We want a firefighting quadcopter for city fire brigades. It climbs beside a tower, where ladders don't reach, and fires dry-powder canisters through the glazing. Brigades buy by public tender and score price, locker space and repair at the station. Plan on 200 a year. A build cost under 12,000 euros, without the canister tubes, keeps us in the running.

It carries two certified tubes side by side or however you like, with their 12 V control unit. Each tube is 67 mm outside and 930 mm long, with a tail block behind it. It weighs 1.4 kg empty and takes a 3.05 kg canister. The crew may fire one and keep the other. Take-off mass with both canisters stays under 40 kg. Gusts round towers are rough, so I want peak thrust of at least 2.5 times the loaded weight. It should hover fully loaded for 6 minutes and still have a fifth of its charge. The operator needs a steady camera that can look round without turning the aircraft.

It travels with its pack and tubes on, in a locker bay 1.6 m long, 0.9 m wide and 0.75 m high. Ready to fly, it must fit a 2.2 m square between parked engines, blades turning. Two people should have it out and flying in three minutes without tools, and change the pack by hand. It works in hose spray and blowing powder. A brigade workshop should be able to change a damaged arm with hand tools.

## Design

**What the tower and the locker ask**

I size thrust and hover at the 40 kg limit, which is 392 N. The brief's 2.5 times that is 981 N, or 245 N a rotor. The motors I choose give 285 N each at peak, 1,140 N together, so the ratio is 2.9. Peak thrust on a light aircraft sets the inertia loads. My mass budget is 33.2 kg loaded; 1,140 N then gives 3.9 g with one canister fired (30.2 kg) and 4.3 g with both gone (27.1 kg).

The propeller follows from the 2.2 m square, the locker and the hover time. Four 36 inch propellers sweep 2.62 m². Ideal hover power at 40 kg is 392^1.5 / √(2 × 1.225 × 2.62) = 3.06 kW. With 46 % of the battery's power reaching the air, an assumption to test, that is 6.7 kW. A 53.2 V, 20 Ah pack holds 1,064 Wh, and four fifths of it lasts 7.6 minutes. A 30 inch propeller needs 1.2 times the power and leaves 6.4 minutes. With the same tip gap, a 40 inch one lengthens each arm by 72 mm and brings the stowed length to about 1.58 m, which leaves only 2 cm in the locker. So 36 inch it is, on a 725 mm radius. Neighbouring tips clear by 111 mm.

At 285 N and 4,000 rpm a rotor takes about 3.8 kW ideal, or 5.1 kW at a figure of merit of 0.75. That is 12 N m, the motor's peak, so full thrust is for seconds only. Loaded hover asks 12 × 98 / 285 = 4.1 N m of the 5 N m rating. At 100 rpm/V the peak draws 126 A, and the controller stands 150 A briefly.

**Tubes low at the sides**

The tubes could hang together on the centreline, but the pack and camera want that place. I put one on each side, 288 mm out and 450 mm above the ground. They pass at least 16 mm under the arm roots and over 120 mm under the blades. Firing one leaves 30 N × 0.288 m = 8.6 N m of roll, which 4.2 N more or less at each rotor balances.

Each tube lies in two milled saddles with screwed caps, under a pair of 3 mm phenolic laminate plates. Ribs carry these into the frame. The laminate is routed without tooling, which suits 200 a year.

**Arms that fold without loading their locks**

Rigid arms fail at once: even with the blades folded, their tips are about 1.15 m apart across the aircraft. Folding down meets legs and tubes, and folding up puts thrust on the lock. So the arms swing level about an upright 8 mm pin, the front pair to the nose and the rear pair to the tail, and latch at 60°. Thrust then bends the pin joint but doesn't turn it. I also choose each rotor's direction so that its drive torque presses the arm against its stop. The latches work mainly in braking. There are two rockers to an arm, each with its own spring; either holds the arm, and both stand proud until they have dropped in.

At peak the pin sees 285 N × 418 mm = 119 N m. Over bushes 31.8 mm apart that is 3.7 kN, or 78 MPa on each 8 × 6 mm bush. The bought carbon tube, 40 over 36 mm, sees 80 N m at the socket's mouth and 37 MPa. Socket and root block are milled 7075.

The root block stands between two frame plates 56 mm apart. At its spigots the moment is 134 N m, so each plate takes 2.3 kN, and each spigot 1.15 kN over 7.96 × 2 mm, or 72 MPa. Carbon plates would weigh about two fifths less, but the build cost decides for 2 mm 7075 sheet, laser-cut and reamed. The lower plate's 8.0 mm holes place the blocks; the upper plate's 8.1 mm holes let it drop over all eight spigots at once.

The blades fold too. A 110 g blade with its centre about 0.22 m out pulls 4.2 kN at 4,000 rpm. A stainless steel sleeve seated in both the hub and a bridge above takes it, and disc springs set the hinge's drag apart from the screw's torque. The rotors have no brakes, so in the locker a folded pair could swing out past the bay's end. Each aircraft therefore comes with four red fabric sleeves. One slips over each rotor's folded blades and straps them to the arm, because a sleeve alone would still turn with its rotor. They are loose kit and aren't in the model.

**Pack, camera and legs**

The pack hangs on a tray under the frame, where hands reach it. Flared guides and two end stops seat it, a recess at its rear lets it in one way only, and a cinch strap holds it. Two bent ribs stiffen the tray, because the gimbal hangs from it on soft mounts. I estimate the pack's bounce at 50 Hz against the gimbal's 14 Hz, still to be tested. The gimbal is bought complete and pans 180° each way; one that pans 150° would leave 60° astern unseen. Two hoops of bent 22 × 1.5 mm tube make the legs.

The motor mounts are sawn from one extruded section that is both tube clamp and controller housing; 800 a year can carry a die. The hood is vacuum-formed ABS over a single male tool, because an injection mould this size doesn't fit the cost aim.

**Sixty volts in hose spray**

A full pack gives 60.9 V, and hover at 40 kg draws about 125 A. Two 6 AWG leads enter through a sealing gland to copper bars on the distribution board. Each bar or terminal lies with its lug in its own cell of a printed nylon guard under a gasketed lid. At the arms' terminals plus is M6 and minus M5, and the minus lug doesn't pass an M6 screw, so an arm's leads can't be swapped. There is no main fuse; the pack's own protection handles a short circuit. Like a blown fuse, it then stops all four rotors, so its trip must be set above the 440 A of full thrust. The arm leads run inside, round a roller on the fold pin, with a slack loop behind the root.

**Building and repairing it**

Blocks, posts, ribs, side and rear walls and board go on the lower plate, then the lower carrier plates and legs, then the upper plates. Each arm comes wired and tested and is pinned to the closed frame. Its leads are drawn in and bolted through the hatch opening. Nose, hatch, tray, canopy, propellers, pack and tubes follow. To change an arm, the workshop lifts off canopy and hatch, opens the terminal lid, frees the leads, pulls one circlip and the pin, and draws the arm off with its latches lifted.

**Check against the brief**

- Tubes: the saddles fit 67 mm, but their hold in a launch isn't shown. Its push isn't in my loads; it must be had from the tubes' maker, worked through caps, carriers and frame, and tested.
- Mass under 40 kg: not shown. The budget is 33.2 kg (27.1 kg with empty tubes), but metal plates and arm roots may add about 4 kg, an estimate; 37 kg leaves under 3 kg for the damped feet. Add up every part, screw and lead, lighten the frame if the sum goes over, and weigh the first one.
- Thrust: 2.9 times the weight at 40 kg, by calculation; to be tested.
- Hover: 7.6 minutes calculated against 6; to be tested, with the lead temperatures.
- Camera: pans 180° each way; met except for the legs, which cross its view. Will the buyer accept the legs in the picture? Steadiness to be tested.
- Locker: 1.45 × 0.76 × 0.66 m over lamps, sights and propeller screws, against 1.6 × 0.9 × 0.75 m; met only with the blades sleeved, and if the damped feet add less than 9 cm of height.
- Square: 1.94 m over the blades against 2.2 m; met.
- Three minutes without tools: sleeves, latches, blades and strap work by hand; to be timed.
- Pack change by hand: strap and plug need no tools, but the pack must be lifted between 15 and 19 mm, to pass over the end stops and under the cable gland; to be tried.
- Spray and powder: to be tested. The terminals are sealed, but the hood is open below, over cased units. The pack and its plug, gimbal, flight controller, radio, receiver puck, buttons, payload control unit, sights and motor bearings aren't specified as sealed yet, and have to be.
- Arm change: hand tools suffice; to be tried by a workshop.
- 12,000 euros: not costed; parts and assembly must be priced before any bid.

Weak spots: the hoops have no dampers, and I estimate that they take a set from about 0.9 m/s of sink at full load. That is a 4 cm drop, and a bent leg can tip the aircraft with its blades turning, so the need to stand a firm landing is missed. Before release the hoops need damped feet, which the model doesn't have: their stroke, spring and damping must be worked out and drop-tested, at some cost in mass and locker height.

design.py (build123d, millimetres) builds the pieces and their assembly, and ends with product, the parts list, where each made piece names the folder of its shop programs. Its other words: bodies: what moves as one, the first standing still; joins: how the copies of a body hold; joints: a tree, each at 0 in the pose drawn; stops: copies that meet at the end of a range; springs: their two ends; cables: drawn only; order: each copy with the way it comes from, and how far; show: about six seconds of the product at work; carries: the load of its use; yearly: how many are made in a year; spec: the ratings, loads, sizes and flows of such a product; drives: what moves each axis; tools: tool points with their payload; balances: it walks, flies, swims or balances. Part 1 of 4:

FILE: design.py
"""Firefighting quadcopter. The nose points to -y; the arms are locked open and the blades spread."""
import functools
import math

from build123d import *


LOW = (Align.CENTER, Align.CENTER, Align.MIN)
HIGH = (Align.CENTER, Align.CENTER, Align.MAX)
FROM_START = (Align.MIN, Align.CENTER)
SIDES = (-1, 1)
CLEAR = {3: 3.4, 4: 4.5, 5: 5.5, 6: 6.6}  # clearance holes, ISO 273 medium
PITCH = {3: 0.5, 4: 0.7, 5: 0.8, 6: 1}


def four(x, y):
    return [(i * x, k * y) for i in SIDES for k in SIDES]


# ---- Centre frame
PLATE, SHEET, GAP, LOWER_Z = 3, 2, 56, 494  # laminate, aluminium, the room between the plates, the carriers' underside
DECK_Z = LOWER_Z + PLATE
MID_Z, UPPER_Z = DECK_Z + GAP / 2, DECK_Z + GAP
TOP_Z = UPPER_Z + PLATE
FLOOR_Z, ROOF_Z = DECK_Z - SHEET, UPPER_Z + SHEET  # the frame plates' outer faces
WAIST_X, WAIST_Y = 178, 80.5  # the carriers butt against the plates here
PLATE_EDGE = [(58, -168), (182, -219), (222, -179), (202, -WAIST_Y), (WAIST_X, -WAIST_Y), (WAIST_X, WAIST_Y), (202, WAIST_Y), (222, 179), (182, 219), (58, 188)]
PLATE_CORNER = 4
TAP_DEPTH = 10  # full thread in blind holes
WALL_POST, WALL_POSTS_AT = 12, ((66, -152), (50, 168))  # square posts behind the front wall and the rear one
WALL_POSTS = [(s * x, y) for x, y in WALL_POSTS_AT for s in SIDES]
END_WALL_Y = [y - WALL_POST / 2 for _, y in WALL_POSTS_AT]  # the faces that they are screwed to
FRONT_WALL_W, SIDE_WALL_W, SIDE_WALL_HOLE, SIDE_WALL_HOLE_Z = 144, 108, 12, 14
WALL_PLAY, WALL_SCREW_Z, WALL_TAP = 0.3, 10, 7
SPLASH_T, SPLASH_X, SPLASH_Y, SPLASH_SCREW_X = 1, (174, 198), 95.5, 180  # four bent walls shut the bay from the carrier ribs to the canopy posts
HATCH, HATCH_WINDOW, HATCH_POSTS = (166, 128), (134, 114, 5), four(75, 30)  # the board's plugs and terminals are reached through it
KEY_HOLE = 11  # the screw of each lead clip goes in through one
CANOPY_POST = (15, 12)  # depth and width
CANOPY_POST_SET = 10  # its axis lies this far inside the skirt
GROMMET_HOLE, GROMMET_LIP = 20, 2
GROMMET, WALL_GROMMET = (GROMMET_HOLE, 15, 25), (SIDE_WALL_HOLE, 8, 16)  # hole, bore, flange
LOWER_GROMMET, TRAY_GROMMET = (102, 8), (124, 8)  # for the gimbal's leads
GLAND_AT, GLAND_THREAD, GLAND_HOLE, GLAND_LEADS = (-99, 0), (25, 1.5, 9), 25.2, [(0, s * 4) for s in SIDES]  # an M25 gland seals and grips the battery's leads
UPPER_GROMMETS = [(0, -78), (0, -112), (0, 110)]

# ---- Arms: local x runs outward, with the origin on the arm's axis beside the upright fold pin; the arm folds toward +y
ARM_ANGLES = (-135, -45, 45, 135)
ARM_HANDS = (1, -1, 1, -1)  # at -1 the same root pieces lie upside down, so the front arms fold to the nose and the rear ones to the tail
ARM_Z, FOLD_R, ROTOR_R = MID_Z, 307, 725
ROOT_W, ROOT_H = 52, 50
KNUCKLE, SHOULDER_X = 9, -9.5  # metal round the fold pin, and the block's face that the socket seats on
PIN_Y, HEEL_Y = ROOT_W / 2 - KNUCKLE, -12
STOW, FOLD_END = 60, round(2 * math.degrees(math.atan(-SHOULDER_X / KNUCKLE)), 1)  # latched for transport; the socket's side meets the block
PIN_D, PIN_JOURNAL, PIN_HEAD, PIN_GROOVE, PIN_END = 8, 7.98, (12, 1.5), (7.6, 0.9), 2.4  # the groove is for a DIN 471 circlip 8 x 0.8
BUSH, ROLLER, PIN_CLIP_T = (PIN_D + 0.02, 10, 6), (PIN_D + 0.2, 15, 25), 0.8  # bore, outside, length
TONGUE_H, TONGUE_Y, RIM_R = 38, 22.5, 37.5
CHAMBER_H, CHAMBER_Y = ROLLER[2] + 0.4, -12.2  # the leads bend in this room, away from every face that closes
FORK_H, FORK_X, MILLED = TONGUE_H + 0.1, 46, 8.5  # MILLED is the corners' radius
WEB_X, WEB_Y, WEB_CORNER = 14, TONGUE_Y + 0.5, 3.5  # the fork's closed side, cut back round the knuckle
LATCH_PIVOT, LATCH_T, LATCH_H, LATCH_END, LATCH_SWING = (28, -18.5), 3, 18.7, 57.5, 12
LATCHES_Z = [s * 9.5 for s in SIDES]  # two rockers, each with its own spring; either holds the arm alone
LATCH_RIB, LATCH_PIN, LATCH_PIN_FITS = (10, -13.5), (6, ROOT_H), (5.98, 6.03)  # width and top; the pin is tight in the socket, and the rockers turn on it
LATCH_Y = LATCH_T - ROOT_W / 2
LATCH_FLOOR = LATCH_PIVOT[1] + Vector(LATCH_END - LATCH_PIVOT[0], LATCH_Y - LATCH_PIVOT[1]).rotate(Axis.Z, LATCH_SWING).Y  # the tail stops here
# The tooth is a wedge that bears on the notch's rounded mouth. It runs 2 deeper or shallower to take up 0.25 either way, and at 9 degrees to its path it locks itself
NOTCH_X, NOTCH_Y, NOTCH_MOUTH, STOW_NOTCH = -1.5, -13.5, 1, 7.8  # the wall, the floor, the mouth's radius
TOOTH_BACK, TOOTH_Y, TOOTH_EDGE, TOOTH_ANGLE = -8.5, -16.1, 0.6, 11
MOUTH_AT = Vector(NOTCH_X + NOTCH_MOUTH, PIN_Y - math.sqrt((RIM_R - NOTCH_MOUTH) ** 2 - (NOTCH_X + NOTCH_MOUTH) ** 2))
TOOTH_BEARS = MOUTH_AT - Vector(NOTCH_MOUTH, 0).rotate(Axis.Z, TOOTH_ANGLE)
TOOTH_FACE = [(TOOTH_BEARS.X - (y - TOOTH_BEARS.Y) * math.tan(math.radians(TOOTH_ANGLE)), y) for y in (LATCH_Y, TOOTH_Y)]  # root and tip
SPRING, SPRING_FREE, SPRING_L, SPRING_HOLE = (0.7, 5.5, 13), 27, 21, 6  # wire, outside, working coils
SPRINGS_AT = [(51.5, s * 14) for s in SIDES]  # x and z
BLOCK_BACK, BLOCK_SCREWS = -82, [(x, s * 19) for x in (-70, -32) for s in SIDES]
BLOCK_SPIGOTS = [(-51, s * 19) for s in SIDES]  # they stand in reamed holes of both plates and carry the arm's moment
SPIGOT_D, SPIGOT_L, SPIGOT_LEAD_IN = 7.96, 3, 0.8
LOWER_SEAT, UPPER_SEAT = 8, 8.1  # the lower plate places each block; the upper one drops over all eight spigots at once
BLOCK_POCKET, BLOCK_POCKET_X = (56, 26, 9), -48
BLOCK_WINDOWS = [(BLOCK_SPIGOTS[0][0], (26, 38, MILLED)), (BLOCK_POCKET_X, (56, 26, MILLED))]  # one cross-shaped window
BLOCK_WAY, SOCKET_WAY, LINER_T, LINER_OUT = 24, 20, 1, 2  # a liner stands out over each mouth; the leads' 12 wide lugs and the bus plug pass both
LEAD_CLIP, LEAD_CLIP_X, LEAD_CLIP_TAB = (12, 16.6, 12), -197, (13.5, 19.5, 1.6)  # bore, outside, width; hole, end, thickness
SOCKET_END, SOCKET_D, SOCKET_TIP_D = 136, 68, 43
SOCKET_FLOW = [(40, SOCKET_D / 2), (49, 33), (SOCKET_END, SOCKET_TIP_D / 2)]  # where the square root starts to flow, turns over, and ends round
SOCKET_FLOOR, SOCKET_BORE = 62, 40.2  # 0.1 of glue round the tube
ROOT_SCREW_X, ROOT_PEG_HOLE = 76, 4.1  # two M4 tips stand in the tube's wall: they set the rotor upright and back the glue
ARM_D, ARM_WALL, ARM_L = 40, 2, 374

# ---- Motor mount: the origin is on the arm's axis, under the motor
MOUNT_X, MOUNT_W, MOUNT_Z, MOUNT_CORNER = (-87, 50), 63, (19, 44), 5
RING_X, RING_D, RING_BORE = -52, 46.5, 40.1
RING_CORE = 39.2  # the bore as extruded; it is bored to size before it is slit
LUG_W, LUG_Z, SLIT = 18, -31, 2
CLAMP_SCREWS_X, CLAMP_SCREW_Z = (-44, -17, 10), -26
LOCATOR_X, LENS_SCREW_Z, PEG_HOLE = -7, -7, 3.1  # an M3 screw's tip stands in the tube's wall, another in the lens's spigot
RING_SCREWS_X = (LOCATOR_X, MOUNT_X[1] + LENS_SCREW_Z)
RING_WINDOW_X, RING_WINDOW = -27, (16, 6)
MOUNT_SLOT, MOUNT_SLOT_Z = (12, 2.5, 1), 23  # a shallow slot in each flank, over the ring's window
ESC_POCKET, ESC_POCKET_X, ESC_FLOOR = (126, 44, 6.5), -19, 23
MOUNT_BAYS, MOUNT_BAY_W = ((-51.5, 46), (0, 32), (36.5, 17)), 58  # middle and length of the pocket's bays between the screws
LEAD_WINDOW, LEAD_WINDOW_X = (26, 24, 6.5), 29
ESC, ESC_X = (74, 38, 19), -41
SEAT_T, SEAT_TAP = 3, 9
SEAT_SCREWS = [(-81, s * 26.5) for s in SIDES]
MOTOR_SCREWS = four(22, 27)
PHASE_X, PHASE_HOLE = 31, 15
PHASE_SLEEVE = (13, PHASE_HOLE - 0.04, -SEAT_T - 1, 10)  # for three 10 AWG leads: bore, outside, from, to
SINK_X, SINK_W, SINK_H, SINK_TOP_X, SINK_TOE = (-85, -51), 46, 12, (-83, -68), 2
SINK_SCREWS, SINK_CBORE, SINK_GROOVE = [(-72, s * 13) for s in SIDES], 6.2, (3, 5)
DRIVE_SCREWS = [(-47, y) for _, y in SINK_SCREWS]  # these and the sink's screws hold the speed controller
LENS_OUT = [(19.8, -11), (19.95, 0), (21.5, 0), (21.5, 2), (21, 11), (19, 13), (17, 22), (14, 24), (11.5, 30), (7, 33), (5, 36), (0, 36)]  # radius, height
LENS_IN = [(0, 33.5), (3.5, 33.5), (5.3, 31), (9.6, 28.3), (12, 22.4), (15, 20.4), (16.8, 11.5), (17.2, -3), (18.1, -3), (18.2, -11)]
LAMP_BOARD_D, LAMP_BOARD_Z, LAMP_LEAD_AT, BOARD_T = 36, -3, 10, 1.6

# ---- Motor: z from the top of the seat
MOTOR_Z = MOUNT_Z[1] + SEAT_T
BASE_D, BASE_T, BASE_NECK_D, BASE_H, BASE_LIP_D = 84, 8, 46, 37, 24
STATOR_D, STATOR_BORE, STATOR_Z, STATOR_TEETH = 96, 40, (15, 35), 24
STATOR_SEAT = STATOR_BORE - 0.04  # room for the glue
BASE_VENTS = [(PHASE_X, 0), (-PHASE_X, 0), (0, PHASE_X), (0, -PHASE_X)]  # the phase leads take the first
BEARING = (12, 28, 8)  # 6001
BEARINGS_Z, BEARING_SEAT = (7, 27), BEARING[1] - 0.02
CLIP_GROOVE, CLIP_SLOT, CLIP_T = 29.4, 1.3, 1.2  # DIN 472 28 x 1.2
BELL_D, BAND_Z, YOKE_BORE, MAGNET_BORE, MAGNETS = 110, (14, 36), 104, 97, 28
CAP_SPIGOT_D, CAP_SPIGOT_Z, CAP_TOP, CAP_ROOF_Z, CAP_BORE = YOKE_BORE - 0.06, 33, 44, 41, 99
CAP_PAD, CAP_HUB = (40, 38), (16, 35)  # diameter and underside
CAP_GROOVE, CAP_GROOVE_Z = (108, 2.5), 38.8
VENTS, VENT_D = 12, 2
SHAFT_JOURNAL, SHAFT_FIT, SHAFT_HEAD = BEARING[0] - 0.01, BEARING[0] + 0.03, (18, 3)  # it slides into the bearings and is pressed into the cap
SHAFT_FOOT, SHAFT_TAP = BEARINGS_Z[0] + 0.3, 12  # it ends short, so that its screw clamps cap, inner rings and spacer
PROP_SCREWS = four(11, 11)  # M4 on a 31 circle

# ---- Propeller: 36 x 12 inch, folding
ROTOR_ANGLES = (137, 43, 132, 50)
ROTOR_HANDS = (1, -1, 1, -1)  # 1 turns anticlockwise seen from above
PIVOT_X, HUB_W, HUB_T, HUB_PAD_Z, HUB_BORE = 35, 32, 8, 13, 18.1
STOP_X, STOP_W, STOP_GAP = (15.5, 21.6), 28, 0.6
WASHER, SHIM = (8.4, 16, 1), (8.06, 14, 1)  # PTFE, and the DIN 988 ring that the disc springs bear on
DISC = (8.2, 16, 0.6, 1.05)  # DIN 2093 B 16: bore, outside, thickness, free height
DISCS, DISC_STACK = 3, 2.3  # in series, 0.85 into their 1.35 of travel: 340 N, and 230 to 440 over the hinge's 0.3 of tolerance either way
BLADE_ROOT_D, BLADE_ROOT_T, BLADE_ROOT_EDGE, BLADE_HOLE = 26, 8, 2.6, 8.05
BLADE_Z = HUB_PAD_Z + DISC_STACK + SHIM[2] + WASHER[2]
BRIDGE_Z = BLADE_Z + BLADE_ROOT_T + WASHER[2]
BRIDGE_T, BRIDGE_END_D, BRIDGE_WAIST, BRIDGE_EYE_D, BRIDGE_EYE = 5, 26, 14, 22, 10
BRIDGE_BOSS, BRIDGE_HOLES, BRIDGE_HOLE_D = (18, 3), [(s * 25, 0) for s in SIDES], 3
SLEEVE_SEAT, SLEEVE_IN_HUB, SLEEVE_IN_BRIDGE = 8, 4, 2.5  # the screw clamps bridge, sleeve and hub metal to metal; the sleeve takes the blade's pull
SLEEVE_Z = HUB_PAD_Z - SLEEVE_IN_HUB
SLEEVE = (5.2, SLEEVE_SEAT - 0.03, BRIDGE_Z + SLEEVE_IN_BRIDGE - SLEEVE_Z)
BLADE_ROWS = [  # from the pivot: station, leading edge, trailing edge, thickness, land at the edges, pitch angle, rise
    (0, 12.6, -12.6, 7.6, 2.6, 0, 0), (10, 12.6, -12.6, 7.6, 2.6, 0, 0), (22, 13, -13.5, 7, 2.4, 3, 0), (38, 15, -20, 5.2, 1.8, 11, 0.5),
    (56, 18, -35, 4.4, 1.3, 17, 1.5), (76, 22, -49, 4.3, 1.1, 19, 2), (100, 26, -56, 4.3, 1, 19, 2.5), (130, 27, -57, 4.3, 1, 17, 3),
    (170, 27, -54, 4.2, 1, 15, 3.5), (220, 25, -48, 4, 1, 13, 4), (270, 23, -42, 3.6, 1, 11, 4.5), (320, 21, -36, 3.2, 1, 10, 5),
    (370, 19, -30, 2.8, 1, 9, 5.5), (422, 17, -24, 2.4, 1, 8, 6)]
BLADE_FOLD = 91

# ---- Canopy: the corners of its facets on the +x side
CANOPY_T, CANOPY_DRAFT = 1.8, 3  # 3 mm sheet thins to this wall
CANOPY_ROUND = (4, 3.4)  # the creases, outside and inside
CANOPY_POINTS = {"apex": (79, -98, 635), "nose": (63, -174, 564), "front in": (185, -229, 561), "front out": (227, -187, 566), "waist": (188, 0, None),
                 "rear out": (227, 187, 569), "rear in": (187, 227, 573), "shoulder": (95, 202, None), "tail": (60, 191, 573), "lip": (53, 68, None),
                 "well": (42, 92, 573), "pad rear": (46, 10, None), "pad front": (62, -86, None), "pad floor": (44, -76, "pad rear")}
CANOPY_RIM = ["nose", "front in", "front out", "waist", "rear out", "rear in", "shoulder", "tail"]
ARM_NOTCH, SIDE_NOTCH, NOSE_NOTCH = (53, 554), (164, 557), (112, 545)  # width, height of the top edge
LEAD_NOTCH = (198, 217, 14, 560)  # for the payload unit's signal lead: heading, radius, width, top
CANOPY_SCREW_Z, CANOPY_SCREW_Y, CANOPY_SCREW_X = 524, 100, 44
PUCK_Y, PUCK_D, PUCK_H, PUCK_STUD = -38, 72, 12, 16
BUTTON_AT, BUTTON_D, BUTTON_STUD = (137, -84), 25, 19

# ---- Nose
NOSE, NOSE_Z, NOSE_PITCH = (104, 34, 36), 524, 36  # width, height, depth
NOSE_BORE, NOSE_WINDOW, NOSE_LIP, NOSE_LEAD = 22.5, 20, 2, 8
NOSE_SCREWS = four(18, 11)
CAMERA_FLAT = 10.5  # a set screw bears on the camera's flat and keeps the horizon level

# ---- Carriers and payload tubes
CARRIER_END, CARRIER_W = 347, 160
RIB_X, RIB_Y, RIB_T = (120, 240), 50, 8
RIB_SCREWS_X, RIB_TAP = (130, 166, 208, 231), 9
RIB_WINDOW, RIB_WINDOWS_X, RIB_WEB = (44, 28, 6), (152, 208), 1.2  # a web shuts the inner window against spray
TUBE_X, TUBE_Z, TUBE_D, TUBE_BORE, TUBE_L, MUZZLE_Y = 288, 450, 67, 60, 930, -542
SADDLE_Y, SADDLE_T, SADDLE_W, SADDLE_POST_X, SADDLE_SCREW_X = 65, 24, 98, 26, 43
SADDLE_SEAT_Z, SADDLE_CBORE = 34, 9.5  # the seat of the screws that go up into the posts
CLAMP_GAP, CAP_WALL, CAP_EAR, SADDLE_TAP = 1, 4.5, 20, 13
POST_D = 10
RAIL, RAIL_T, RAIL_Z = (154, 56), 3, 458
RAIL_SCREW_Z, SIGHT_SCREW_Y = 478, 25
SIGHT_D, SIGHT_L, SIGHT_Z, SIGHT_OFF = 26, 118, 440, 16
FIRE_UNIT, FIRE_UNIT_X, FIRE_UNIT_SCREWS = (62, 56, 26), -267, four(22, 20)
FIRE_UNIT_STUB, FIRE_UNIT_HOLE = (9, 14, 6), 14  # its signal lead's gland: diameter, length, height
COMPASS, COMPASS_X, COMPASS_SCREWS = (36, 30, 12), 322, [(s * 12, 0) for s in SIDES]  # under the far carrier's top, 200 from every power lead

# ---- Landing gear
LEG_D, LEG_WALL, LEG_BEND = 22, 1.5, 44
LEG_TOP_X, LEG_TOP_Z, LEG_END_Y, LEG_X, LEG_Y, KNEE_Z = 150, 478, 85, 274, 320, 262
ARCH_Y, ARCH_Z = (178, 66), 58
LEG_HALF = [(LEG_TOP_X, LEG_END_Y, LEG_TOP_Z), (LEG_TOP_X, 152, LEG_TOP_Z), (LEG_X, LEG_Y, KNEE_Z), (LEG_X, LEG_Y, LEG_D / 2), (LEG_X, ARCH_Y[0], LEG_D / 2), (LEG_X, ARCH_Y[1], ARCH_Z)]
LEG_PATH = [(x, -y, z) for x, y, z in LEG_HALF] + LEG_HALF[::-1]
LEG_SOCKET, LEG_BOSS_W, LEG_BOSS_ROUND, LEG_BORE = (50, 40, 9), 30, 8, LEG_D + 0.3  # flange width, length, flange thickness
LEG_SLIT, LEG_BOLT_HOLE = 3.5, 5.2  # the cross bolt keys the leg and draws the slit boss shut on it
LEG_SOCKET_Y, LEG_SOCKET_SCREWS = LEG_END_Y + LEG_SOCKET[1] / 2, four(20, 13)
LEG_RIB_L, LEG_RIB_WINDOW = 56, (32, 34, 6)  # it stands across two of a socket's screws, toward the foot, and leads the leg's moment into both plates

# ---- Battery tray, gimbal and electronics
TRAY, TRAY_Z = (400, 170), 328
TRAY_TOP = TRAY_Z + SHEET
HANGER_L, STAY_L, HANGER_Y = LOWER_Z - TRAY_TOP, FLOOR_Z - TRAY_TOP, 72
TRAY_POST_X, TRAY_POST_D, TRAY_STAY_X, TRAY_STAY_D = 190, 15, 166, 8
# Two bent ribs under the tray lift the pack's bounce to 50 Hz, far above the gimbal's 14
TRAY_RIB, TRAY_RIB_Y, TRAY_RIB_WEB = (396, 22, 1.5), 60, (10, 23, 120)  # length, flange, sheet; the web's depth at the ends and in the belly, and the belly's length
TRAY_RIB_NOTCH, RIVETS_X, RIVET_HOLE = (30, 4), (24, 90, 130), 4.1  # the strap passes through the notch
BATTERY = (173, 243, 110)
PAD, PAD_X = (30, 160, 10), 62
BATTERY_Z = TRAY_TOP + PAD[2]
GUIDE_FOOT, GUIDE_H, GUIDE_LIP, GUIDE_FLARE, GUIDE_BEND = 22, 20, 12, 30, 2
GUIDE_L, GUIDE_X, GUIDE_SCREWS = 120, BATTERY[0] / 2 + 1, [(15, s * 45) for s in SIDES]
BATTERY_FACE, BATTERY_KEY = BATTERY[1] / 2 - 2, (32, 8, 20)  # the recess takes the rear stop, so the pack seats one way only
BATTERY_GROOVES_X, BATTERY_GROOVES_Z, BATTERY_GROOVE = (30, 55), (35, 55, 75), 1.5
END_STOP_Y = (-BATTERY_FACE - 0.5, BATTERY_FACE - BATTERY_KEY[1] + 0.5)  # two tongues of the tray, bent up under the strap
END_STOP_W, END_STOP_H, END_STOP_BEND = 30, 25, 8
STRAP_W, STRAP_T, BUCKLE_Z, STRAP_TAIL_Y = 25, 2, 36, -90
PLUG_Y, PLUG_Z, PLUG, PLUG_GRIP = -88, 48, (26, 14, 10), (32, 18, 18)
BUFFER, BUFFER_STUD = 15, 10
GIMBAL_Y, CAMERA_Z, CAMERA_D, CAMERA_L = 8, 190, 54, 84
GIMBAL_PLATE, GIMBAL_BUFFERS, GIMBAL_SCREWS = (96, 84), four(31, 31), four(12, 12)
GIMBAL_Z = TRAY_Z - BUFFER - PLATE
CATCHES, CATCH_L, CATCH_HOLE = [(s * 37, -s * 12) for s in SIDES], 30, 12  # two shoulder screws hang free in the plate and catch it if a damper tears
CATCH_D, CATCH_HEAD, CATCH_NECK, CATCH_THREAD, CATCH_WASHER = 6, (10, 4.5), (3.86, 2.4), 9.5, (6.4, 18, 1.6)  # ISO 7379 6 x M5, ISO 7093 M6
PDB, PDB_T, PDB_SCREWS, STANDOFF = (130, 90), 2, four(59, 39), 10
POLE_PITCH, AWG_10, AWG_6 = 15, 5.5, 7  # plus and minus lie close together all the way, which keeps the current's loop narrow
BUS_BAR, BUS_BARS, BUS_BAR_HOLE = (40, 12, 8), [(0, s * POLE_PITCH / 2) for s in SIDES], 7  # minus, plus
LUG, LUG_WASHER = (6.4, 12, 2, 24, 7.5, 11), (6.4, 12, 0, 1.6)  # 16 mm2 M6: hole, palm's width and thickness, reach, barrel's diameter and length
# Each arm's leads are bolted to two terminals. The minus lug doesn't take the plus screw, so they can't be swapped; the arms' loops run against the battery's
TERMINAL_R, PLUS_Y, MINUS_Y, PLUS_M, MINUS_M = 40, -POLE_PITCH / 2, POLE_PITCH / 2, 6, 5  # along and across the arm, and the threads
PLUS_LUG, MINUS_LUG, MINUS_WASHER = (6.4, 12, 1.5, 18, 6.5, 9), (5.3, 10, 1.5, 18, 6.5, 9), (5.3, 10, 0, 1)  # 6 mm2
# The guard shuts every bar, terminal and lug in a cell of its own, keeps the lug from turning and clamps its lead
GUARD_H, GUARD_WALL, GUARD_PLAY, GUARD_CORNER, GUARD_CAP, GUARD_ROOF = 11.5, 2, 0.3, 3, 6, 1.5
GUARD_ARM_X, BATTERY_CLAMP, ARM_CLAMP, GUARD_CLAMP_W, LEAD_PINCH = 29, (27, 36), (59, 65.5), 24, 0.3  # along each lead, from the board's middle
GASKET, GASKET_FITTED, GUARD_PILOT = 1.5, 1, (2.4, 9)
PDB_AUX_PADS, PDB_BUS_PLUGS, PDB_BUS_IN = (3, -40), four(52, 18), (52, 0)
CONVERTER, CONVERTER_AT, CONVERTER_SCREWS = (80, 44, 22), (0, -100), four(33, 15)
FC_Y, FC_TRAY, FC_BUFFERS, FC, FC_SCREWS = 10, (96, 76), four(39, 29), (56, 46, 20), four(20, 15)
RADIO, RADIO_AT, RADIO_SCREWS = (40, 64, 18), (-104, 0), four(9, 25)
ANTENNAS, ANTENNA, SMA = [(s * 100, 185) for s in SIDES], (13, 9, 110), (6.35, 0.706, 9)  # foot, tip, length; the stud's thread and length


# ================================================================ Shared features
def drill(plane, spots, d, depth):
    """Holes of one size, going in against the plane's normal."""
    return [plane * Pos(*p) * Solid.make_cylinder(d / 2, depth, Plane(origin=(0, 0, 0), z_dir=(0, 0, -1))) for p in spots]


def tapped(plane, spots, d, depth=TAP_DEPTH):
    """Blind tapped holes: the thread, and the tap drill's run on past it."""
    return [a.fuse(b) for a, b in zip(drill(plane, spots, d, depth), drill(plane, spots, d - PITCH[d], depth + 3 * PITCH[d]))]


def arm_place(k, r=0.0, z=ARM_Z):
    return Rot(0, 0, ARM_ANGLES[k]) * Pos(r, 0, z)


def plan(place):
    return (place.position.X, place.position.Y)


def turned(profile):
    """A solid turned about z from (radius, height) corners."""
    with BuildPart() as piece:
        with BuildSketch(Plane.XZ):
            Polygon(*profile, align=None)
        revolve(axis=Axis.Z)
    return piece.part


def ring(bore, outside, z0, z1):
    return turned([(bore / 2, z0), (outside / 2, z0), (outside / 2, z1), (bore / 2, z1)])


def bent_angle(foot, high, t):
    """The section of a sheet bent square at a radius of its thickness, with the heel at the origin."""
    with BuildSketch() as section:
        Polygon((0, 0), (foot, 0), (foot, t), (t, t), (t, high), (0, high), align=None)
        for corner, radius in (((0, 0), 2 * t), ((t, t), t)):
            fillet(section.vertices().sort_by_distance(corner)[0], radius)
    return section.sketch


# ================================================================ Canopy
def flip(p):
    return Vector(-p.X, p.Y, p.Z)


def canopy_facets(given):
    """The corners, the roof's facets as lists of corners, the rim, and the normals of the skirt's facets."""
    def on(a, b, c, p):
        n = (b - a).cross(c - a)
        return Vector(p[0], p[1], a.Z - (n.X * (p[0] - a.X) + n.Y * (p[1] - a.Y)) / n.Z)

    at = {name: Vector(p) for name, p in given.items() if isinstance(p[2], (int, float))}
    at["waist"] = on(at["apex"], at["front out"], at["rear out"], given["waist"])
    for name in ("shoulder", "lip", "pad rear", "pad front"):
        at[name] = on(at["apex"], flip(at["apex"]), at["rear in"], given[name])
    at["pad floor"] = Vector(*given["pad floor"][:2], at["pad rear"].Z)
    paired = [("apex", "nose", "front in"), ("apex", "front in", "front out"), ("apex", "front out", "waist", "rear out"), ("apex", "rear out", "rear in"),
              ("lip", "shoulder", "tail"), ("lip", "tail", "well"), ("pad rear", "pad floor", "pad front")]
    across = [("apex", "rear in", "shoulder", "lip"), ("apex", "nose"), ("lip", "well"), ("well", "tail"), ("pad rear", "pad floor"), ("pad floor", "pad front")]
    roof = [[at[n] for n in f] + [flip(at[n]) for n in f[::-1]] for f in across] + [[at[n] for n in f] for f in paired] + [[flip(at[n]) for n in f] for f in paired]
    rim = [at[n] for n in CANOPY_RIM] + [flip(at[n]) for n in CANOPY_RIM[::-1]]
    outward = [Vector(b.Y - a.Y, a.X - b.X).normalized() for a, b in zip(rim, rim[1:] + rim[:1])]
    normals = [(Vector(0, 0, -1) + o * math.tan(math.radians(CANOPY_DRAFT))).cross(b - a).normalized() for o, a, b in zip(outward, rim, rim[1:] + rim[:1])]
    return at, roof, rim, normals


@functools.cache
def canopy_inner_points():
    """Each corner moved in by one wall from all the facets that meet there."""
    at, roof, rim, normals = canopy_facets(CANOPY_POINTS)
    moved = {}
    for name, p in at.items():
        meet = [(f[1] - f[0]).cross(f[2] - f[0]).normalized() for i, f in enumerate(roof) if p in f or (i == 0 and name in ("pad rear", "pad front"))]
        meet = [n if n.Z > 0 else -n for n in meet] + ([normals[rim.index(p) - 1], normals[rim.index(p)]] * 20 if p in rim else [])
        shift = Vector()
        for _ in range(300):
            shift += sum((n * (-CANOPY_T - n.dot(shift)) for n in meet), Vector()) / len(meet)
        q = p + shift
        moved[name] = (q.X, q.Y, q.Z if isinstance(CANOPY_POINTS[name][2], int) else None)
    return moved


@functools.cache
def canopy_body(inner, foot_z=LOWER_Z - 12):
    """The faceted shape as a solid with rounded creases: the outside, or the inside that the forming tool has."""
    at, roof, rim, normals = canopy_facets(canopy_inner_points() if inner else CANOPY_POINTS)
    ways = [normals[i - 1].cross(normals[i]) for i in range(len(rim))]
    feet = [p + w * ((foot_z - p.Z) / w.Z) for p, w in zip(rim, ways)]
    skirt = [[rim[i - 1], rim[i], feet[i], feet[i - 1]] for i in range(len(rim))]
    pad = Wire.make_polygon([at["pad rear"], at["pad front"], flip(at["pad front"]), flip(at["pad rear"])])
    faces = [Face(Wire.make_polygon(roof[0]), [pad])] + [Face(Wire.make_polygon(f)) for f in roof[1:] + skirt + [feet]]
    solid = Solid(Shell(faces)).fix()
    return solid.fillet(CANOPY_ROUND[inner], [e for e in solid.edges() if e.center().Z > foot_z + 1])


def canopy_screw_planes(inner):
    """On the skirt, outside or inside: four screws at the sides and two at the tail, normals outward."""
    planes = []
    _, _, rim, normals = canopy_facets(canopy_inner_points())
    for i, y, x in ((2, -CANOPY_SCREW_Y, None), (3, CANOPY_SCREW_Y, None), (7, None, CANOPY_SCREW_X)):
        a, n = rim[i], normals[i]
        rest = n.dot(a) - n.Z * CANOPY_SCREW_Z
        p = Vector((rest - n.Y * y) / n.X, y, CANOPY_SCREW_Z) if x is None else Vector(x, (rest - n.X * x) / n.Y, CANOPY_SCREW_Z)
        if not inner:
            p += n * CANOPY_T
        planes += [Plane(origin=p, z_dir=n), Plane(origin=flip(p), z_dir=flip(n))]
    return planes


def canopy_fitting_planes(inner):
    """Where the receiver puck and the two side buttons sit, outside or inside."""
    at = canopy_facets(CANOPY_POINTS)[0]
    n = (at["front out"] - at["apex"]).cross(at["rear out"] - at["apex"]).normalized()
    x, y = BUTTON_AT
    p = Vector(x, y, at["apex"].Z - (n.X * (x - at["apex"].X) + n.Y * (y - at["apex"].Y)) / n.Z)
    pad_z = at["pad rear"].Z
    if inner:
        at = canopy_facets(canopy_inner_points())[0]
        m = (at["front out"] - at["apex"]).cross(at["rear out"] - at["apex"]).normalized()
        p, pad_z = p + n * m.dot(at["apex"] - p), at["pad rear"].Z
    return [Plane.XY.shift_origin((0, PUCK_Y, 0)).offset(pad_z), Plane(origin=p, z_dir=n), Plane(origin=flip(p), z_dir=flip(n))]


CANOPY_NOTCHES = [(a, FOLD_R - 10, *ARM_NOTCH) for a in ARM_ANGLES] + [(a, 197, *SIDE_NOTCH) for a in (0, 180)] + [(-90, 176, *NOSE_NOTCH), LEAD_NOTCH]  # heading, radius, width, top
NOTCH_DEPTH = 40


def make_canopy():
    outside, inside = canopy_body(False), canopy_body(True, LOWER_Z - 14)
    screws, fittings = canopy_screw_planes(False), canopy_fitting_planes(False)
    holes = [h for p in screws for h in drill(p.offset(2), [(0, 0)], CLEAR[3], 8)]
    holes += [h for p, d in zip(fittings, (PUCK_STUD, BUTTON_STUD, BUTTON_STUD)) for h in drill(p.offset(2), [(0, 0)], d + 0.5, 8)]
    with BuildPart() as canopy:
        add(outside)
        add(inside, mode=Mode.SUBTRACT)
        split(bisect_by=Plane.XY.offset(LOWER_Z))
        for heading, r, width, top in CANOPY_NOTCHES:
            with Locations(Rot(0, 0, heading) * Pos(r, 0, top)):
                Box(NOTCH_DEPTH, width, 80, align=HIGH, mode=Mode.SUBTRACT)
        add(holes, mode=Mode.SUBTRACT)
    return canopy.part


@functools.cache
def canopy_post_places():
    places = []
    for p in canopy_screw_planes(True):
        heading = math.degrees(math.atan2(p.z_dir.Y, p.z_dir.X))
        places.append(Pos(p.origin.X, p.origin.Y, DECK_Z) * Rot(0, 0, heading) * Pos(-CANOPY_POST_SET, 0, 0))
    return places


def canopy_post_face():
    return Plane(origin=(CANOPY_POST_SET, 0, CANOPY_SCREW_Z - DECK_Z), x_dir=(0, 1, 0), z_dir=(math.cos(math.radians(CANOPY_DRAFT)), 0, math.sin(math.radians(CANOPY_DRAFT))))


def make_canopy_post():
    holes = tapped(Plane.XY.offset(GAP), [(0, 0)], 4) + tapped(-Plane.XY, [(0, 0)], 4) + drill(canopy_post_face(), [(0, 0)], 3, 20)
    with BuildPart() as post:
        with Locations((CANOPY_POST_SET - CANOPY_POST[0], 0, 0)):
            Box(2 * CANOPY_POST[0], CANOPY_POST[1], GAP, align=(Align.MIN, Align.CENTER, Align.MIN))
        split(bisect_by=canopy_post_face(), keep=Keep.BOTTOM)
        add(holes, mode=Mode.SUBTRACT)
    return post.part


# ================================================================ Centre frame
LEG_SCREWS = [(x + u, y + v) for x, y in four(LEG_TOP_X, LEG_SOCKET_Y) for u, v in LEG_SOCKET_SCREWS]
LEG_RIB_SCREWS = [(x + u, y + v) for x, y in four(LEG_TOP_X, LEG_SOCKET_Y) for u, v in LEG_SOCKET_SCREWS if x * y * u * v > 0]
SPIGOT_HOLES = [plan(arm_place(k, FOLD_R) * Pos(*p)) for k in range(4) for p in BLOCK_SPIGOTS]


def frame_screws():
    """Where M4 screws pass through both frame plates."""
    blocks = [plan(arm_place(k, FOLD_R) * Pos(x, y)) for k in range(4) for x, y in BLOCK_SCREWS]
    return blocks + [p for x in RIB_SCREWS_X[:2] for p in four(x, RIB_Y)] + [plan(p) for p in canopy_post_places()]


LEAD_CLIPS = [arm_place(k, FOLD_R + LEAD_CLIP_X, DECK_Z) for k in range(4)]
LEAD_CLIP_HOLES = [plan(p * Pos(0, LEAD_CLIP_TAB[0])) for p in LEAD_CLIPS]
CONVERTER_HOLES = [(CONVERTER_AT[0] + x, CONVERTER_AT[1] + y) for x, y in CONVERTER_SCREWS]
RADIO_HOLES = [(RADIO_AT[0] + x, RADIO_AT[1] + y) for x, y in RADIO_SCREWS]
FC_BUFFER_HOLES = [(x, FC_Y + y) for x, y in FC_BUFFERS]
GIMBAL_BUFFER_HOLES = [(x, GIMBAL_Y + y) for x, y in GIMBAL_BUFFERS]
CATCH_HOLES = [(x, GIMBAL_Y + y) for x, y in CATCHES]
GUIDE_HOLES = [(s * (GUIDE_X + x), y) for s in SIDES for x, y in GUIDE_SCREWS]
RIVET_HOLES = [p for x in RIVETS_X for p in four(x, HANGER_Y)]
COMPASS_HOLES = [(COMPASS_X + x, y) for x, y in COMPASS_SCREWS]


def frame_plate(holes, window=None):
    with BuildPart() as plate:
        with BuildSketch() as flat:
            Polygon(*PLATE_EDGE, *[(-x, y) for x, y in PLATE_EDGE[::-1]], align=None)
            fillet(flat.vertices(), PLATE_CORNER)
            if window:
                RectangleRounded(*window, mode=Mode.SUBTRACT)
            for d, spots in holes:
                with Locations(*spots):
                    Circle(d / 2, mode=Mode.SUBTRACT)
        extrude(amount=SHEET)
    return plate.part


def make_lower_plate(reamed=True):
    return frame_plate([(CLEAR[4], frame_screws() + LEG_SCREWS + four(TRAY_STAY_X, HANGER_Y)), (CLEAR[5], WALL_POSTS + HATCH_POSTS + LEAD_CLIP_HOLES),
                        (CLEAR[3], PDB_SCREWS + CONVERTER_HOLES), (GROMMET_HOLE, [LOWER_GROMMET]), (GLAND_HOLE, [GLAND_AT]), (CLEAR[6], ANTENNAS)] + [(LOWER_SEAT, SPIGOT_HOLES)] * reamed)


def make_upper_plate(reamed=True):
    return frame_plate([(CLEAR[4], frame_screws() + LEG_RIB_SCREWS), (CLEAR[5], WALL_POSTS + HATCH_POSTS), (CLEAR[3], RADIO_HOLES), (GROMMET_HOLE, UPPER_GROMMETS),
                        (KEY_HOLE, LEAD_CLIP_HOLES)] + [(UPPER_SEAT, SPIGOT_HOLES)] * reamed, HATCH_WINDOW)


def flat_plate(size, holes, corner=PLATE_CORNER, at=(0, 0), thickness=PLATE):
    with BuildPart() as plate:
        with BuildSketch():
            with Locations(at):
                RectangleRounded(*size, corner)
            for d, spots in holes:
                with Locations(*spots):
                    Circle(d / 2, mode=Mode.SUBTRACT)
        extrude(amount=thickness)
    return plate.part


def make_hatch():
    return flat_plate(HATCH, [(CLEAR[5], HATCH_POSTS), (CLEAR[4], FC_BUFFER_HOLES)], 8)


NOSE_UNITS = [(k * NOSE_PITCH, 0) for k in (-1, 0, 1)]
NOSE_RISE = NOSE_Z - MID_Z
FRONT_WALL_SCREWS, SIDE_WALL_SCREWS = four(WALL_POSTS_AT[0][0], WALL_SCREW_Z), four(RIB_Y, WALL_SCREW_Z)
WALL_TAPS = [(0, GAP / 2 + s * WALL_SCREW_Z) for s in SIDES]


def make_front_wall():
    holes = [(CLEAR[3], FRONT_WALL_SCREWS + [(x, y + NOSE_RISE) for x, y in NOSE_SCREWS]), (NOSE_LEAD, [(x, NOSE_RISE) for x, _ in NOSE_UNITS])]
    return flat_plate((FRONT_WALL_W, GAP - WALL_PLAY), holes, 2)


def make_side_wall():
    return flat_plate((SIDE_WALL_W, GAP - WALL_PLAY), [(CLEAR[3], SIDE_WALL_SCREWS), (SIDE_WALL_HOLE, [(0, SIDE_WALL_HOLE_Z)])], 2)


def make_rear_wall():
    return flat_plate((SIDE_WALL_W, GAP - WALL_PLAY), [(CLEAR[3], SIDE_WALL_SCREWS)], 2)


SPLASH_WALL = (SPLASH_X[1] - SPLASH_X[0], SPLASH_Y - RIB_Y - RIB_T / 2, GAP - WALL_PLAY)  # foot, wall, height
SPLASH_SCREWS = [(SPLASH_X[1] - SPLASH_SCREW_X, s * WALL_SCREW_Z) for s in SIDES]


def make_splash_wall():
    """Its foot lies on a carrier rib's outer face."""
    foot, wall, height = SPLASH_WALL
    section, holes = Plane.XZ * bent_angle(foot, wall, SPLASH_T), drill(Plane.XY.offset(SPLASH_T), SPLASH_SCREWS, CLEAR[3], SPLASH_T)
    with BuildPart() as piece:
        extrude(section, height / 2, both=True)
        add(holes, mode=Mode.SUBTRACT)
    return piece.part


def make_wall_post():
    holes = tapped(Plane.XY.offset(GAP), [(0, 0)], 5) + tapped(-Plane.XY, [(0, 0)], 5) + tapped(Plane.XZ.offset(WALL_POST / 2), WALL_TAPS, 3, WALL_TAP)
    with BuildPart() as piece:
        Box(WALL_POST, WALL_POST, GAP, align=LOW)
        add(holes, mode=Mode.SUBTRACT)
    return piece.part


def post(d, length, thread):
    holes = tapped(Plane.XY.offset(length), [(0, 0)], thread) + tapped(-Plane.XY, [(0, 0)], thread)
    with BuildPart() as piece:
        Cylinder(d / 2, length, align=LOW)
        chamfer(piece.edges().filter_by(GeomType.CIRCLE), 0.4)
        add(holes, mode=Mode.SUBTRACT)
    return piece.part


def make_spacer_post():
    return post(POST_D, GAP, 5)


def make_nose_housing():
    """z runs forward from the front wall."""
    width, height, depth = NOSE
    holes = tapped(-Plane.XY, NOSE_SCREWS, 3, SEAT_TAP) + drill(Plane.XZ.offset(height / 2), [(0, depth / 2)], 3, height / 2)
    with BuildPart() as nose:
        with BuildSketch():
            SlotOverall(width, height)
        extrude(amount=depth)
        with Locations(*NOSE_UNITS):
            Cylinder(NOSE_BORE / 2, depth - NOSE_LIP, align=LOW, mode=Mode.SUBTRACT)
            Cylinder(NOSE_WINDOW / 2, depth, align=LOW, mode=Mode.SUBTRACT)
        add(holes, mode=Mode.SUBTRACT)
    return nose.part


def make_controller_tray():
    return flat_plate(FC_TRAY, [(CLEAR[4], FC_BUFFERS), (CLEAR[3], FC_SCREWS)], 8)


PLUS_TERMINALS, MINUS_TERMINALS = ([Rot(0, 0, a) * Pos(TERMINAL_R, y) for a in ARM_ANGLES] for y in (PLUS_Y, MINUS_Y))


def make_distribution_board():
    return flat_plate(PDB, [(3.2, PDB_SCREWS), (BUS_BAR_HOLE, BUS_BARS + [plan(p) for p in PLUS_TERMINALS + MINUS_TERMINALS])], thickness=PDB_T)


def tapped_bar(length, thread):
    """Soldered on the board over its whole face, it spreads a lead's current into the planes."""
    with BuildPart() as bar:
        Box(length, *BUS_BAR[1:], align=LOW)
        Cylinder(thread / 2, BUS_BAR[2], align=LOW, mode=Mode.SUBTRACT)
    return bar.part


def make_bus_bar():
    return tapped_bar(BUS_BAR[0], PLUS_M)


def make_plus_terminal():
    return tapped_bar(BUS_BAR[1], PLUS_M)


def make_minus_terminal():
    return tapped_bar(BUS_BAR[1], MINUS_M)


CELL_W = BUS_BAR[1] + 2 * GUARD_PLAY
GUARD_W = POLE_PITCH + CELL_W + 2 * GUARD_WALL
GUARD_CLAMPS = [(Rot(0, 0, a), *BATTERY_CLAMP) for a in (0, 180)] + [(Rot(0, 0, a), *ARM_CLAMP) for a in ARM_ANGLES]  # the first has no leads
GUARD_SCREWS = [plan(turn * Pos((start + end) / 2, 0)) for turn, start, end in GUARD_CLAMPS]


def guard_outline():
    with BuildSketch() as outline:
        Rectangle(2 * BATTERY_CLAMP[1], GUARD_W)
        with Locations(*[Rot(0, 0, a) * Pos(GUARD_ARM_X, 0) for a in ARM_ANGLES]):
            RectangleRounded(ARM_CLAMP[1] - GUARD_ARM_X, GUARD_W, GUARD_CORNER, align=FROM_START)
    return outline.sketch


def guard_cells(with_lugs=True):
    """The room of each bar and terminal, which runs on to the lead's clamp if the lug is taken in."""
    bar = BUS_BAR[0] / 2 + GUARD_PLAY
    with BuildSketch() as cells:
        with Locations(*[Pos(bar, y) * Rot(0, 0, 180) for _, y in BUS_BARS]):
            Rectangle(bar + (BATTERY_CLAMP[0] if with_lugs else bar), CELL_W, align=FROM_START)
        with Locations(*[p * Pos(-CELL_W / 2, 0) for p in PLUS_TERMINALS + MINUS_TERMINALS]):
            Rectangle(CELL_W / 2 + (ARM_CLAMP[0] - TERMINAL_R if with_lugs else CELL_W / 2), CELL_W, align=FROM_START)
    return cells.sketch


def guard_clamps():
    """Guard and cap meet on these, which sets the gasket's squeeze and the pinch on the leads."""
    with BuildSketch() as clamps:
        for turn, start, end in GUARD_CLAMPS:
            with Locations(turn * Pos(start, 0)):
                Rectangle(end - start, GUARD_CLAMP_W, align=FROM_START)
    return clamps.sketch


def lead_seats(z):
    leads = [AWG_6] + [AWG_10] * len(ARM_ANGLES)
    return [turn * seat for (turn, start, end), d in zip(GUARD_CLAMPS[1:], leads) for seat in drill(Plane.YZ.offset(end), [(s * POLE_PITCH / 2, z) for s in SIDES], d - LEAD_PINCH, end - start)]


def make_terminal_guard():
    outline, clamps, sockets, cells = guard_outline(), guard_clamps(), guard_cells(False), Plane.XY.offset(GUARD_WALL) * guard_cells()
    holes = lead_seats(GUARD_H) + drill(Plane.XY.offset(GUARD_H), GUARD_SCREWS, *GUARD_PILOT)
    with BuildPart() as guard:
        extrude(outline, GUARD_H - GASKET_FITTED)
        extrude(clamps, GUARD_H)
        extrude(sockets, GUARD_H, mode=Mode.SUBTRACT)
        extrude(cells, GUARD_H, mode=Mode.SUBTRACT)
        add(holes, mode=Mode.SUBTRACT)
    return guard.part


def make_terminal_gasket():
    """Closed-cell foam, at its free thickness."""
    outline, openings = guard_outline(), [guard_cells(), guard_clamps()]
    with BuildPart() as gasket:
        with BuildSketch():
            add(outline)
            add(openings, mode=Mode.SUBTRACT)
        extrude(amount=GASKET)
    return gasket.part


def make_terminal_cap():
    outline, cells = guard_outline(), guard_cells()
    holes = lead_seats(0) + drill(Plane.XY.offset(GUARD_CAP), GUARD_SCREWS, CLEAR[3], GUARD_CAP)
    with BuildPart() as cap:
        extrude(outline, GUARD_CAP)
        extrude(cells, GUARD_CAP - GUARD_ROOF, mode=Mode.SUBTRACT)
        add(holes, mode=Mode.SUBTRACT)
    return cap.part

# ================================================================ Arms
# The arm swings level, so thrust bears on the pin and the cheeks, and the rotor's torque presses the heel on the shoulder: neither loads the latches.
# They drop in by themselves, and stand proud until they have
def tongue_outline():
    with BuildSketch() as tongue:
        with Locations((0, PIN_Y)):
            Circle(RIM_R)
        with Locations((SHOULDER_X, TONGUE_Y)):
            Rectangle(2 * RIM_R, 2 * RIM_R, align=(Align.MIN, Align.MAX), mode=Mode.INTERSECT)
        with Locations((0, PIN_Y)):
            Circle(KNUCKLE)
            Rectangle(-SHOULDER_X, KNUCKLE, align=(Align.MAX, Align.MIN))
        fillet(tongue.vertices().sort_by_distance((KNUCKLE, TONGUE_Y))[0], MILLED)
    return tongue.sketch


def stow_notch():
    """Where the tooth lies when the arm is stowed."""
    with BuildSketch() as notch:
        with Locations(Pos(0, PIN_Y) * Rot(0, 0, STOW) * Pos((TOOTH_BACK + NOTCH_X) / 2, TOOTH_Y - PIN_Y - STOW_NOTCH)):
            SlotCenterToCenter(2 * STOW_NOTCH, STOW_NOTCH, rotation=90)
    return notch.sketch


def lead_chamber():
    """Across the arm, in y and z; it is open on the pin's side."""
    with BuildSketch() as chamber:
        with Locations((CHAMBER_Y, 0)):
            RectangleRounded(ROOT_W, CHAMBER_H, MILLED, align=(Align.MIN, Align.CENTER))
    return chamber.sketch


def block_window():
    """From the side, in x and z."""
    with BuildSketch() as window:
        for x, size in BLOCK_WINDOWS:
            with Locations((x, 0)):
                RectangleRounded(*size)
    return window.sketch


def make_root_block():
    """It stands between the frame plates. Its tongue has the pin's two bushes, and a notch for the latches when open and when stowed."""
    tongue, notch, chamber, window = tongue_outline(), stow_notch(), Plane.YZ.offset(SHOULDER_X) * lead_chamber(), Plane.XZ * block_window()
    holes = tapped(Plane.XY.offset(GAP / 2), BLOCK_SCREWS, 4) + tapped(-Plane.XY.offset(-GAP / 2), BLOCK_SCREWS, 4)
    holes += drill(Plane.YZ, [(0, 0)], BLOCK_WAY, -BLOCK_BACK) + drill(Plane.XY.offset(TONGUE_H / 2), [(0, PIN_Y)], BUSH[1], TONGUE_H)
    with BuildPart() as block:
        with Locations((SHOULDER_X, 0, 0)):
            Box(SHOULDER_X - BLOCK_BACK, ROOT_W, GAP, align=(Align.MAX, Align.CENTER, Align.CENTER))
        with Locations(*BLOCK_SPIGOTS):
            Cylinder(SPIGOT_D / 2, GAP + 2 * SPIGOT_L)
        chamfer(block.edges().filter_by(lambda e: abs(e.center().Z) > GAP / 2 + SHEET), SPIGOT_LEAD_IN)
        with BuildSketch() as notched:
            add(tongue)
            add(notch, mode=Mode.SUBTRACT)
            with Locations((SHOULDER_X, NOTCH_Y)):
                Rectangle(NOTCH_X - SHOULDER_X, ROOT_W, align=(Align.MIN, Align.MAX), mode=Mode.SUBTRACT)
            fillet(notched.vertices().sort_by_distance((NOTCH_X, PIN_Y - RIM_R))[0], NOTCH_MOUTH)
        extrude(amount=TONGUE_H / 2, both=True)
        extrude(chamber, 2 * RIM_R, mode=Mode.SUBTRACT)
        with BuildSketch():
            with Locations((BLOCK_POCKET_X, 0)):
                RectangleRounded(*BLOCK_POCKET)
        extrude(amount=GAP, both=True, mode=Mode.SUBTRACT)
        extrude(window, ROOT_W, both=True, mode=Mode.SUBTRACT)
        add(holes, mode=Mode.SUBTRACT)
    return block.part


def socket_flow():
    """The turned outline from the square root to the tube: a convex arc that runs on into a hollow one."""
    start, turn, end = SOCKET_FLOW
    first = Edge.make_tangent_arc(start, (1, 0), turn)
    return [first, Edge.make_tangent_arc(turn, first.tangent_at(1), end)]


def socket_outline():
    """From above: the knuckle runs clear of the block's shoulder, and the heel seats on it."""
    half = ROOT_W / 2
    with BuildSketch() as outline:
        Polygon((-KNUCKLE, half), (-KNUCKLE, 0), (SHOULDER_X, HEEL_Y), (SHOULDER_X, -half), (SOCKET_END, -half), (SOCKET_END, half), align=None)
        fillet(outline.vertices().sort_by_distance((-KNUCKLE, half))[0], KNUCKLE)
    return outline.sketch


def fork_room(end, corner=MILLED):
    """From the side, in x and z; it is open toward the block."""
    with BuildSketch() as room:
        with Locations((end, 0)):
            RectangleRounded(end - SHOULDER_X + MILLED + 1, FORK_H, corner, align=(Align.MAX, Align.CENTER))
    return room.sketch


FORK_ROOMS = [(WEB_X, ROOT_W / 2, WEB_CORNER), (FORK_X, WEB_Y, MILLED), (LATCH_END + 1.5, LATCH_FLOOR, MILLED)]  # how far out, the floor's y when cut from the latch's side, corner


def make_arm_socket():
    flow, outline, side, top = socket_flow(), socket_outline(), Plane.XZ.offset(ROOT_W / 2), Plane.XY.offset(ROOT_H / 2)
    rooms = [(side * fork_room(end, corner), floor + ROOT_W / 2) for end, floor, corner in FORK_ROOMS]
    holes = drill(Plane.YZ.offset(SOCKET_END), [(0, 0)], SOCKET_BORE, SOCKET_END - SOCKET_FLOOR) + drill(Plane.YZ.offset(SOCKET_END), [(0, 0)], SOCKET_WAY, SOCKET_END)
    holes += drill(top, [(0, PIN_Y)], PIN_D, ROOT_H) + drill(top, [LATCH_PIVOT], LATCH_PIN_FITS[0], ROOT_H)
    holes += drill(side, SPRINGS_AT, SPRING_HOLE, LATCH_T + SPRING_L) + drill(side, [(ROOT_SCREW_X, 0)], 4, ROOT_W)
    with BuildPart() as socket:
        with BuildSketch():
            with BuildLine():
                Polyline(SOCKET_FLOW[-1], (SOCKET_END, 0), (SHOULDER_X, 0), (SHOULDER_X, SOCKET_D / 2), SOCKET_FLOW[0])
                add(flow)
            make_face()
        revolve(axis=Axis.X)
        extrude(outline, ROOT_H / 2, both=True, mode=Mode.INTERSECT)
        for room, depth in rooms:
            extrude(room, -depth, mode=Mode.SUBTRACT)
        add(holes, mode=Mode.SUBTRACT)
    return socket.part


def make_fold_latch():
    """A rocker that lies flush in the socket's side: a thumb on its tail lifts the tooth."""
    (x, _), (rib, rib_y), outer = LATCH_PIVOT, LATCH_RIB, -ROOT_W / 2
    hole = drill(Plane.XY.offset(LATCH_H / 2), [LATCH_PIVOT], LATCH_PIN_FITS[1], LATCH_H)
    with BuildPart() as latch:
        with BuildSketch() as side:
            Polygon((TOOTH_BACK, outer), (LATCH_END, outer), (LATCH_END, LATCH_Y), (x + rib / 2, LATCH_Y), (x + rib / 2, rib_y), (x - rib / 2, rib_y), (x - rib / 2, LATCH_Y),
                    *TOOTH_FACE, (TOOTH_BACK, TOOTH_Y), align=None)
            chamfer(side.vertices().filter_by(lambda v: v.X < 0 and v.Y > LATCH_Y + 1), TOOTH_EDGE)
        extrude(amount=LATCH_H / 2, both=True)
        fillet(latch.edges().filter_by(Axis.Y).group_by(Axis.X)[-1], MILLED)
        add(hole, mode=Mode.SUBTRACT)
    return latch.part


def make_latch_spring():
    wire, outside, _ = SPRING
    return ring(outside - 2 * wire, outside, 0, SPRING_L)


def make_fold_pin():
    """The origin is under the head."""
    r, (head, high), (groove, slot), end = PIN_JOURNAL / 2, PIN_HEAD, PIN_GROOVE, -ROOT_H - PIN_END
    return turned([(0, end), (r - 0.5, end), (r, end + 0.5), (r, -ROOT_H - slot), (groove / 2, -ROOT_H - slot), (groove / 2, -ROOT_H), (r, -ROOT_H), (r, 0),
                   (head / 2, 0), (head / 2, high), (0, high)])


def make_lead_roller():
    return ring(*ROLLER[:2], 0, ROLLER[2])


def mount_section(bore=RING_BORE):
    """The extruded section, in y and z: a box over a ring with a lug, which is slit afterwards."""
    with BuildSketch() as section:
        with Locations((0, sum(MOUNT_Z) / 2)):
            RectangleRounded(MOUNT_W, MOUNT_Z[1] - MOUNT_Z[0], 1)
        Circle(RING_D / 2)
        with Locations((0, LUG_Z / 2)):
            RectangleRounded(LUG_W, -LUG_Z, 1)
        fillet(section.vertices().filter_by(lambda v: abs(math.hypot(v.X, v.Y) - RING_D / 2) < 0.01 and abs(v.X) < RING_D / 3), 1)
        Circle(bore / 2, mode=Mode.SUBTRACT)
    return section.sketch


def mount_pocket():
    with BuildSketch() as pocket:
        with Locations((ESC_POCKET_X, 0)):
            RectangleRounded(*ESC_POCKET)
        for x, length in MOUNT_BAYS:
            with Locations((x, 0)):
                RectangleRounded(length, MOUNT_BAY_W, ESC_POCKET[2])
    return pocket.sketch


def mount_outline():
    """From above; the seat has it too."""
    with BuildSketch() as outline:
        with Locations((MOUNT_X[0], 0)):
            Rectangle(MOUNT_X[1] - MOUNT_X[0], MOUNT_W, align=FROM_START)
        chamfer(outline.vertices(), MOUNT_CORNER)
    return outline.sketch


def make_motor_mount():
    pocket, outline = mount_pocket(), mount_outline()
    section, top, clamps = mount_section(), Plane.XY.offset(MOUNT_Z[1]), [(x, CLAMP_SCREW_Z) for x in CLAMP_SCREWS_X]
    holes = drill(top, MOTOR_SCREWS, CLEAR[4], MOUNT_Z[1] - MOUNT_Z[0]) + tapped(top, SEAT_SCREWS, 3, SEAT_TAP)
    holes += drill(Plane.XZ.offset(LUG_W / 2), clamps, CLEAR[4], LUG_W / 2) + drill(Plane.XZ, clamps, 4, LUG_W / 2)
    holes += drill(Plane.XZ.offset(RING_D / 2), [(x, 0) for x in RING_SCREWS_X], 3, 5)
    with BuildPart() as mount:
        extrude(Plane.YZ.offset(MOUNT_X[0]) * section, MOUNT_X[1] - MOUNT_X[0])
        extrude(outline, MOUNT_Z[1], both=True, mode=Mode.INTERSECT)
        with Locations((RING_X, 0, MOUNT_Z[0])):
            Box(50, MOUNT_W, 60, align=(Align.MAX, Align.CENTER, Align.MAX), mode=Mode.SUBTRACT)
        Box(-2 * MOUNT_X[0], SLIT, -LUG_Z, align=HIGH, mode=Mode.SUBTRACT)
        extrude(top * pocket, ESC_FLOOR - MOUNT_Z[1], mode=Mode.SUBTRACT)
        with BuildSketch(top):
            with Locations((LEAD_WINDOW_X, 0)):
                RectangleRounded(*LEAD_WINDOW)
        extrude(amount=-MOUNT_Z[1], mode=Mode.SUBTRACT)
        with BuildSketch(Plane.XZ):
            with Locations((RING_WINDOW_X, 0)):
                SlotOverall(*RING_WINDOW, rotation=90)
        extrude(amount=RING_D, both=True, mode=Mode.SUBTRACT)
        for s in SIDES:
            with BuildSketch(Plane.XZ.offset(s * MOUNT_W / 2)):
                with Locations((RING_WINDOW_X, MOUNT_SLOT_Z)):
                    SlotOverall(*MOUNT_SLOT[:2])
            extrude(amount=-s * MOUNT_SLOT[2], mode=Mode.SUBTRACT)
        add(holes, mode=Mode.SUBTRACT)
    return mount.part


def make_motor_seat():
    outline, top = mount_outline(), Plane.XY.offset(SEAT_T)
    holes = drill(top, MOTOR_SCREWS, CLEAR[4], SEAT_T) + drill(top, SEAT_SCREWS + SINK_SCREWS + DRIVE_SCREWS, CLEAR[3], SEAT_T) + drill(top, [(PHASE_X, 0)], PHASE_HOLE + 6, SEAT_T)
    with BuildPart() as seat:
        extrude(outline, SEAT_T)
        add(holes, mode=Mode.SUBTRACT)
    return seat.part


SINK_SECTION = [(SINK_X[0], 0), (SINK_X[1], 0), (SINK_X[1], SINK_TOE), (SINK_TOP_X[1] + 5, SINK_H / 2 + 1), (SINK_TOP_X[1], SINK_H), (SINK_TOP_X[0], SINK_H), (SINK_X[0], SINK_H - 2)]


def make_heat_sink():
    holes = drill(Plane.XY.offset(SINK_H), SINK_SCREWS, CLEAR[3], SINK_H) + drill(Plane.XY.offset(SINK_H), SINK_SCREWS, SINK_CBORE, SINK_H / 2)
    with BuildPart() as sink:
        with BuildSketch(Plane.XZ):
            Polygon(*SINK_SECTION, align=None)
        extrude(amount=SINK_W / 2, both=True)
        with Locations((sum(SINK_X) / 2, 0, SINK_H)):
            Box(SINK_X[1] - SINK_X[0], *SINK_GROOVE, align=HIGH, mode=Mode.SUBTRACT)
        add(holes, mode=Mode.SUBTRACT)
    return sink.part


def make_lamp_lens():
    body, hole = turned(LENS_OUT + LENS_IN), drill(Plane.XZ.offset(ARM_D / 2), [(0, LENS_SCREW_Z)], PEG_HOLE, 5)
    with BuildPart() as lens:
        add(body)
        add(hole, mode=Mode.SUBTRACT)
    return lens.part


def make_lamp_board():
    with BuildPart() as board:
        Cylinder(LAMP_BOARD_D / 2, BOARD_T, align=LOW)
    return board.part
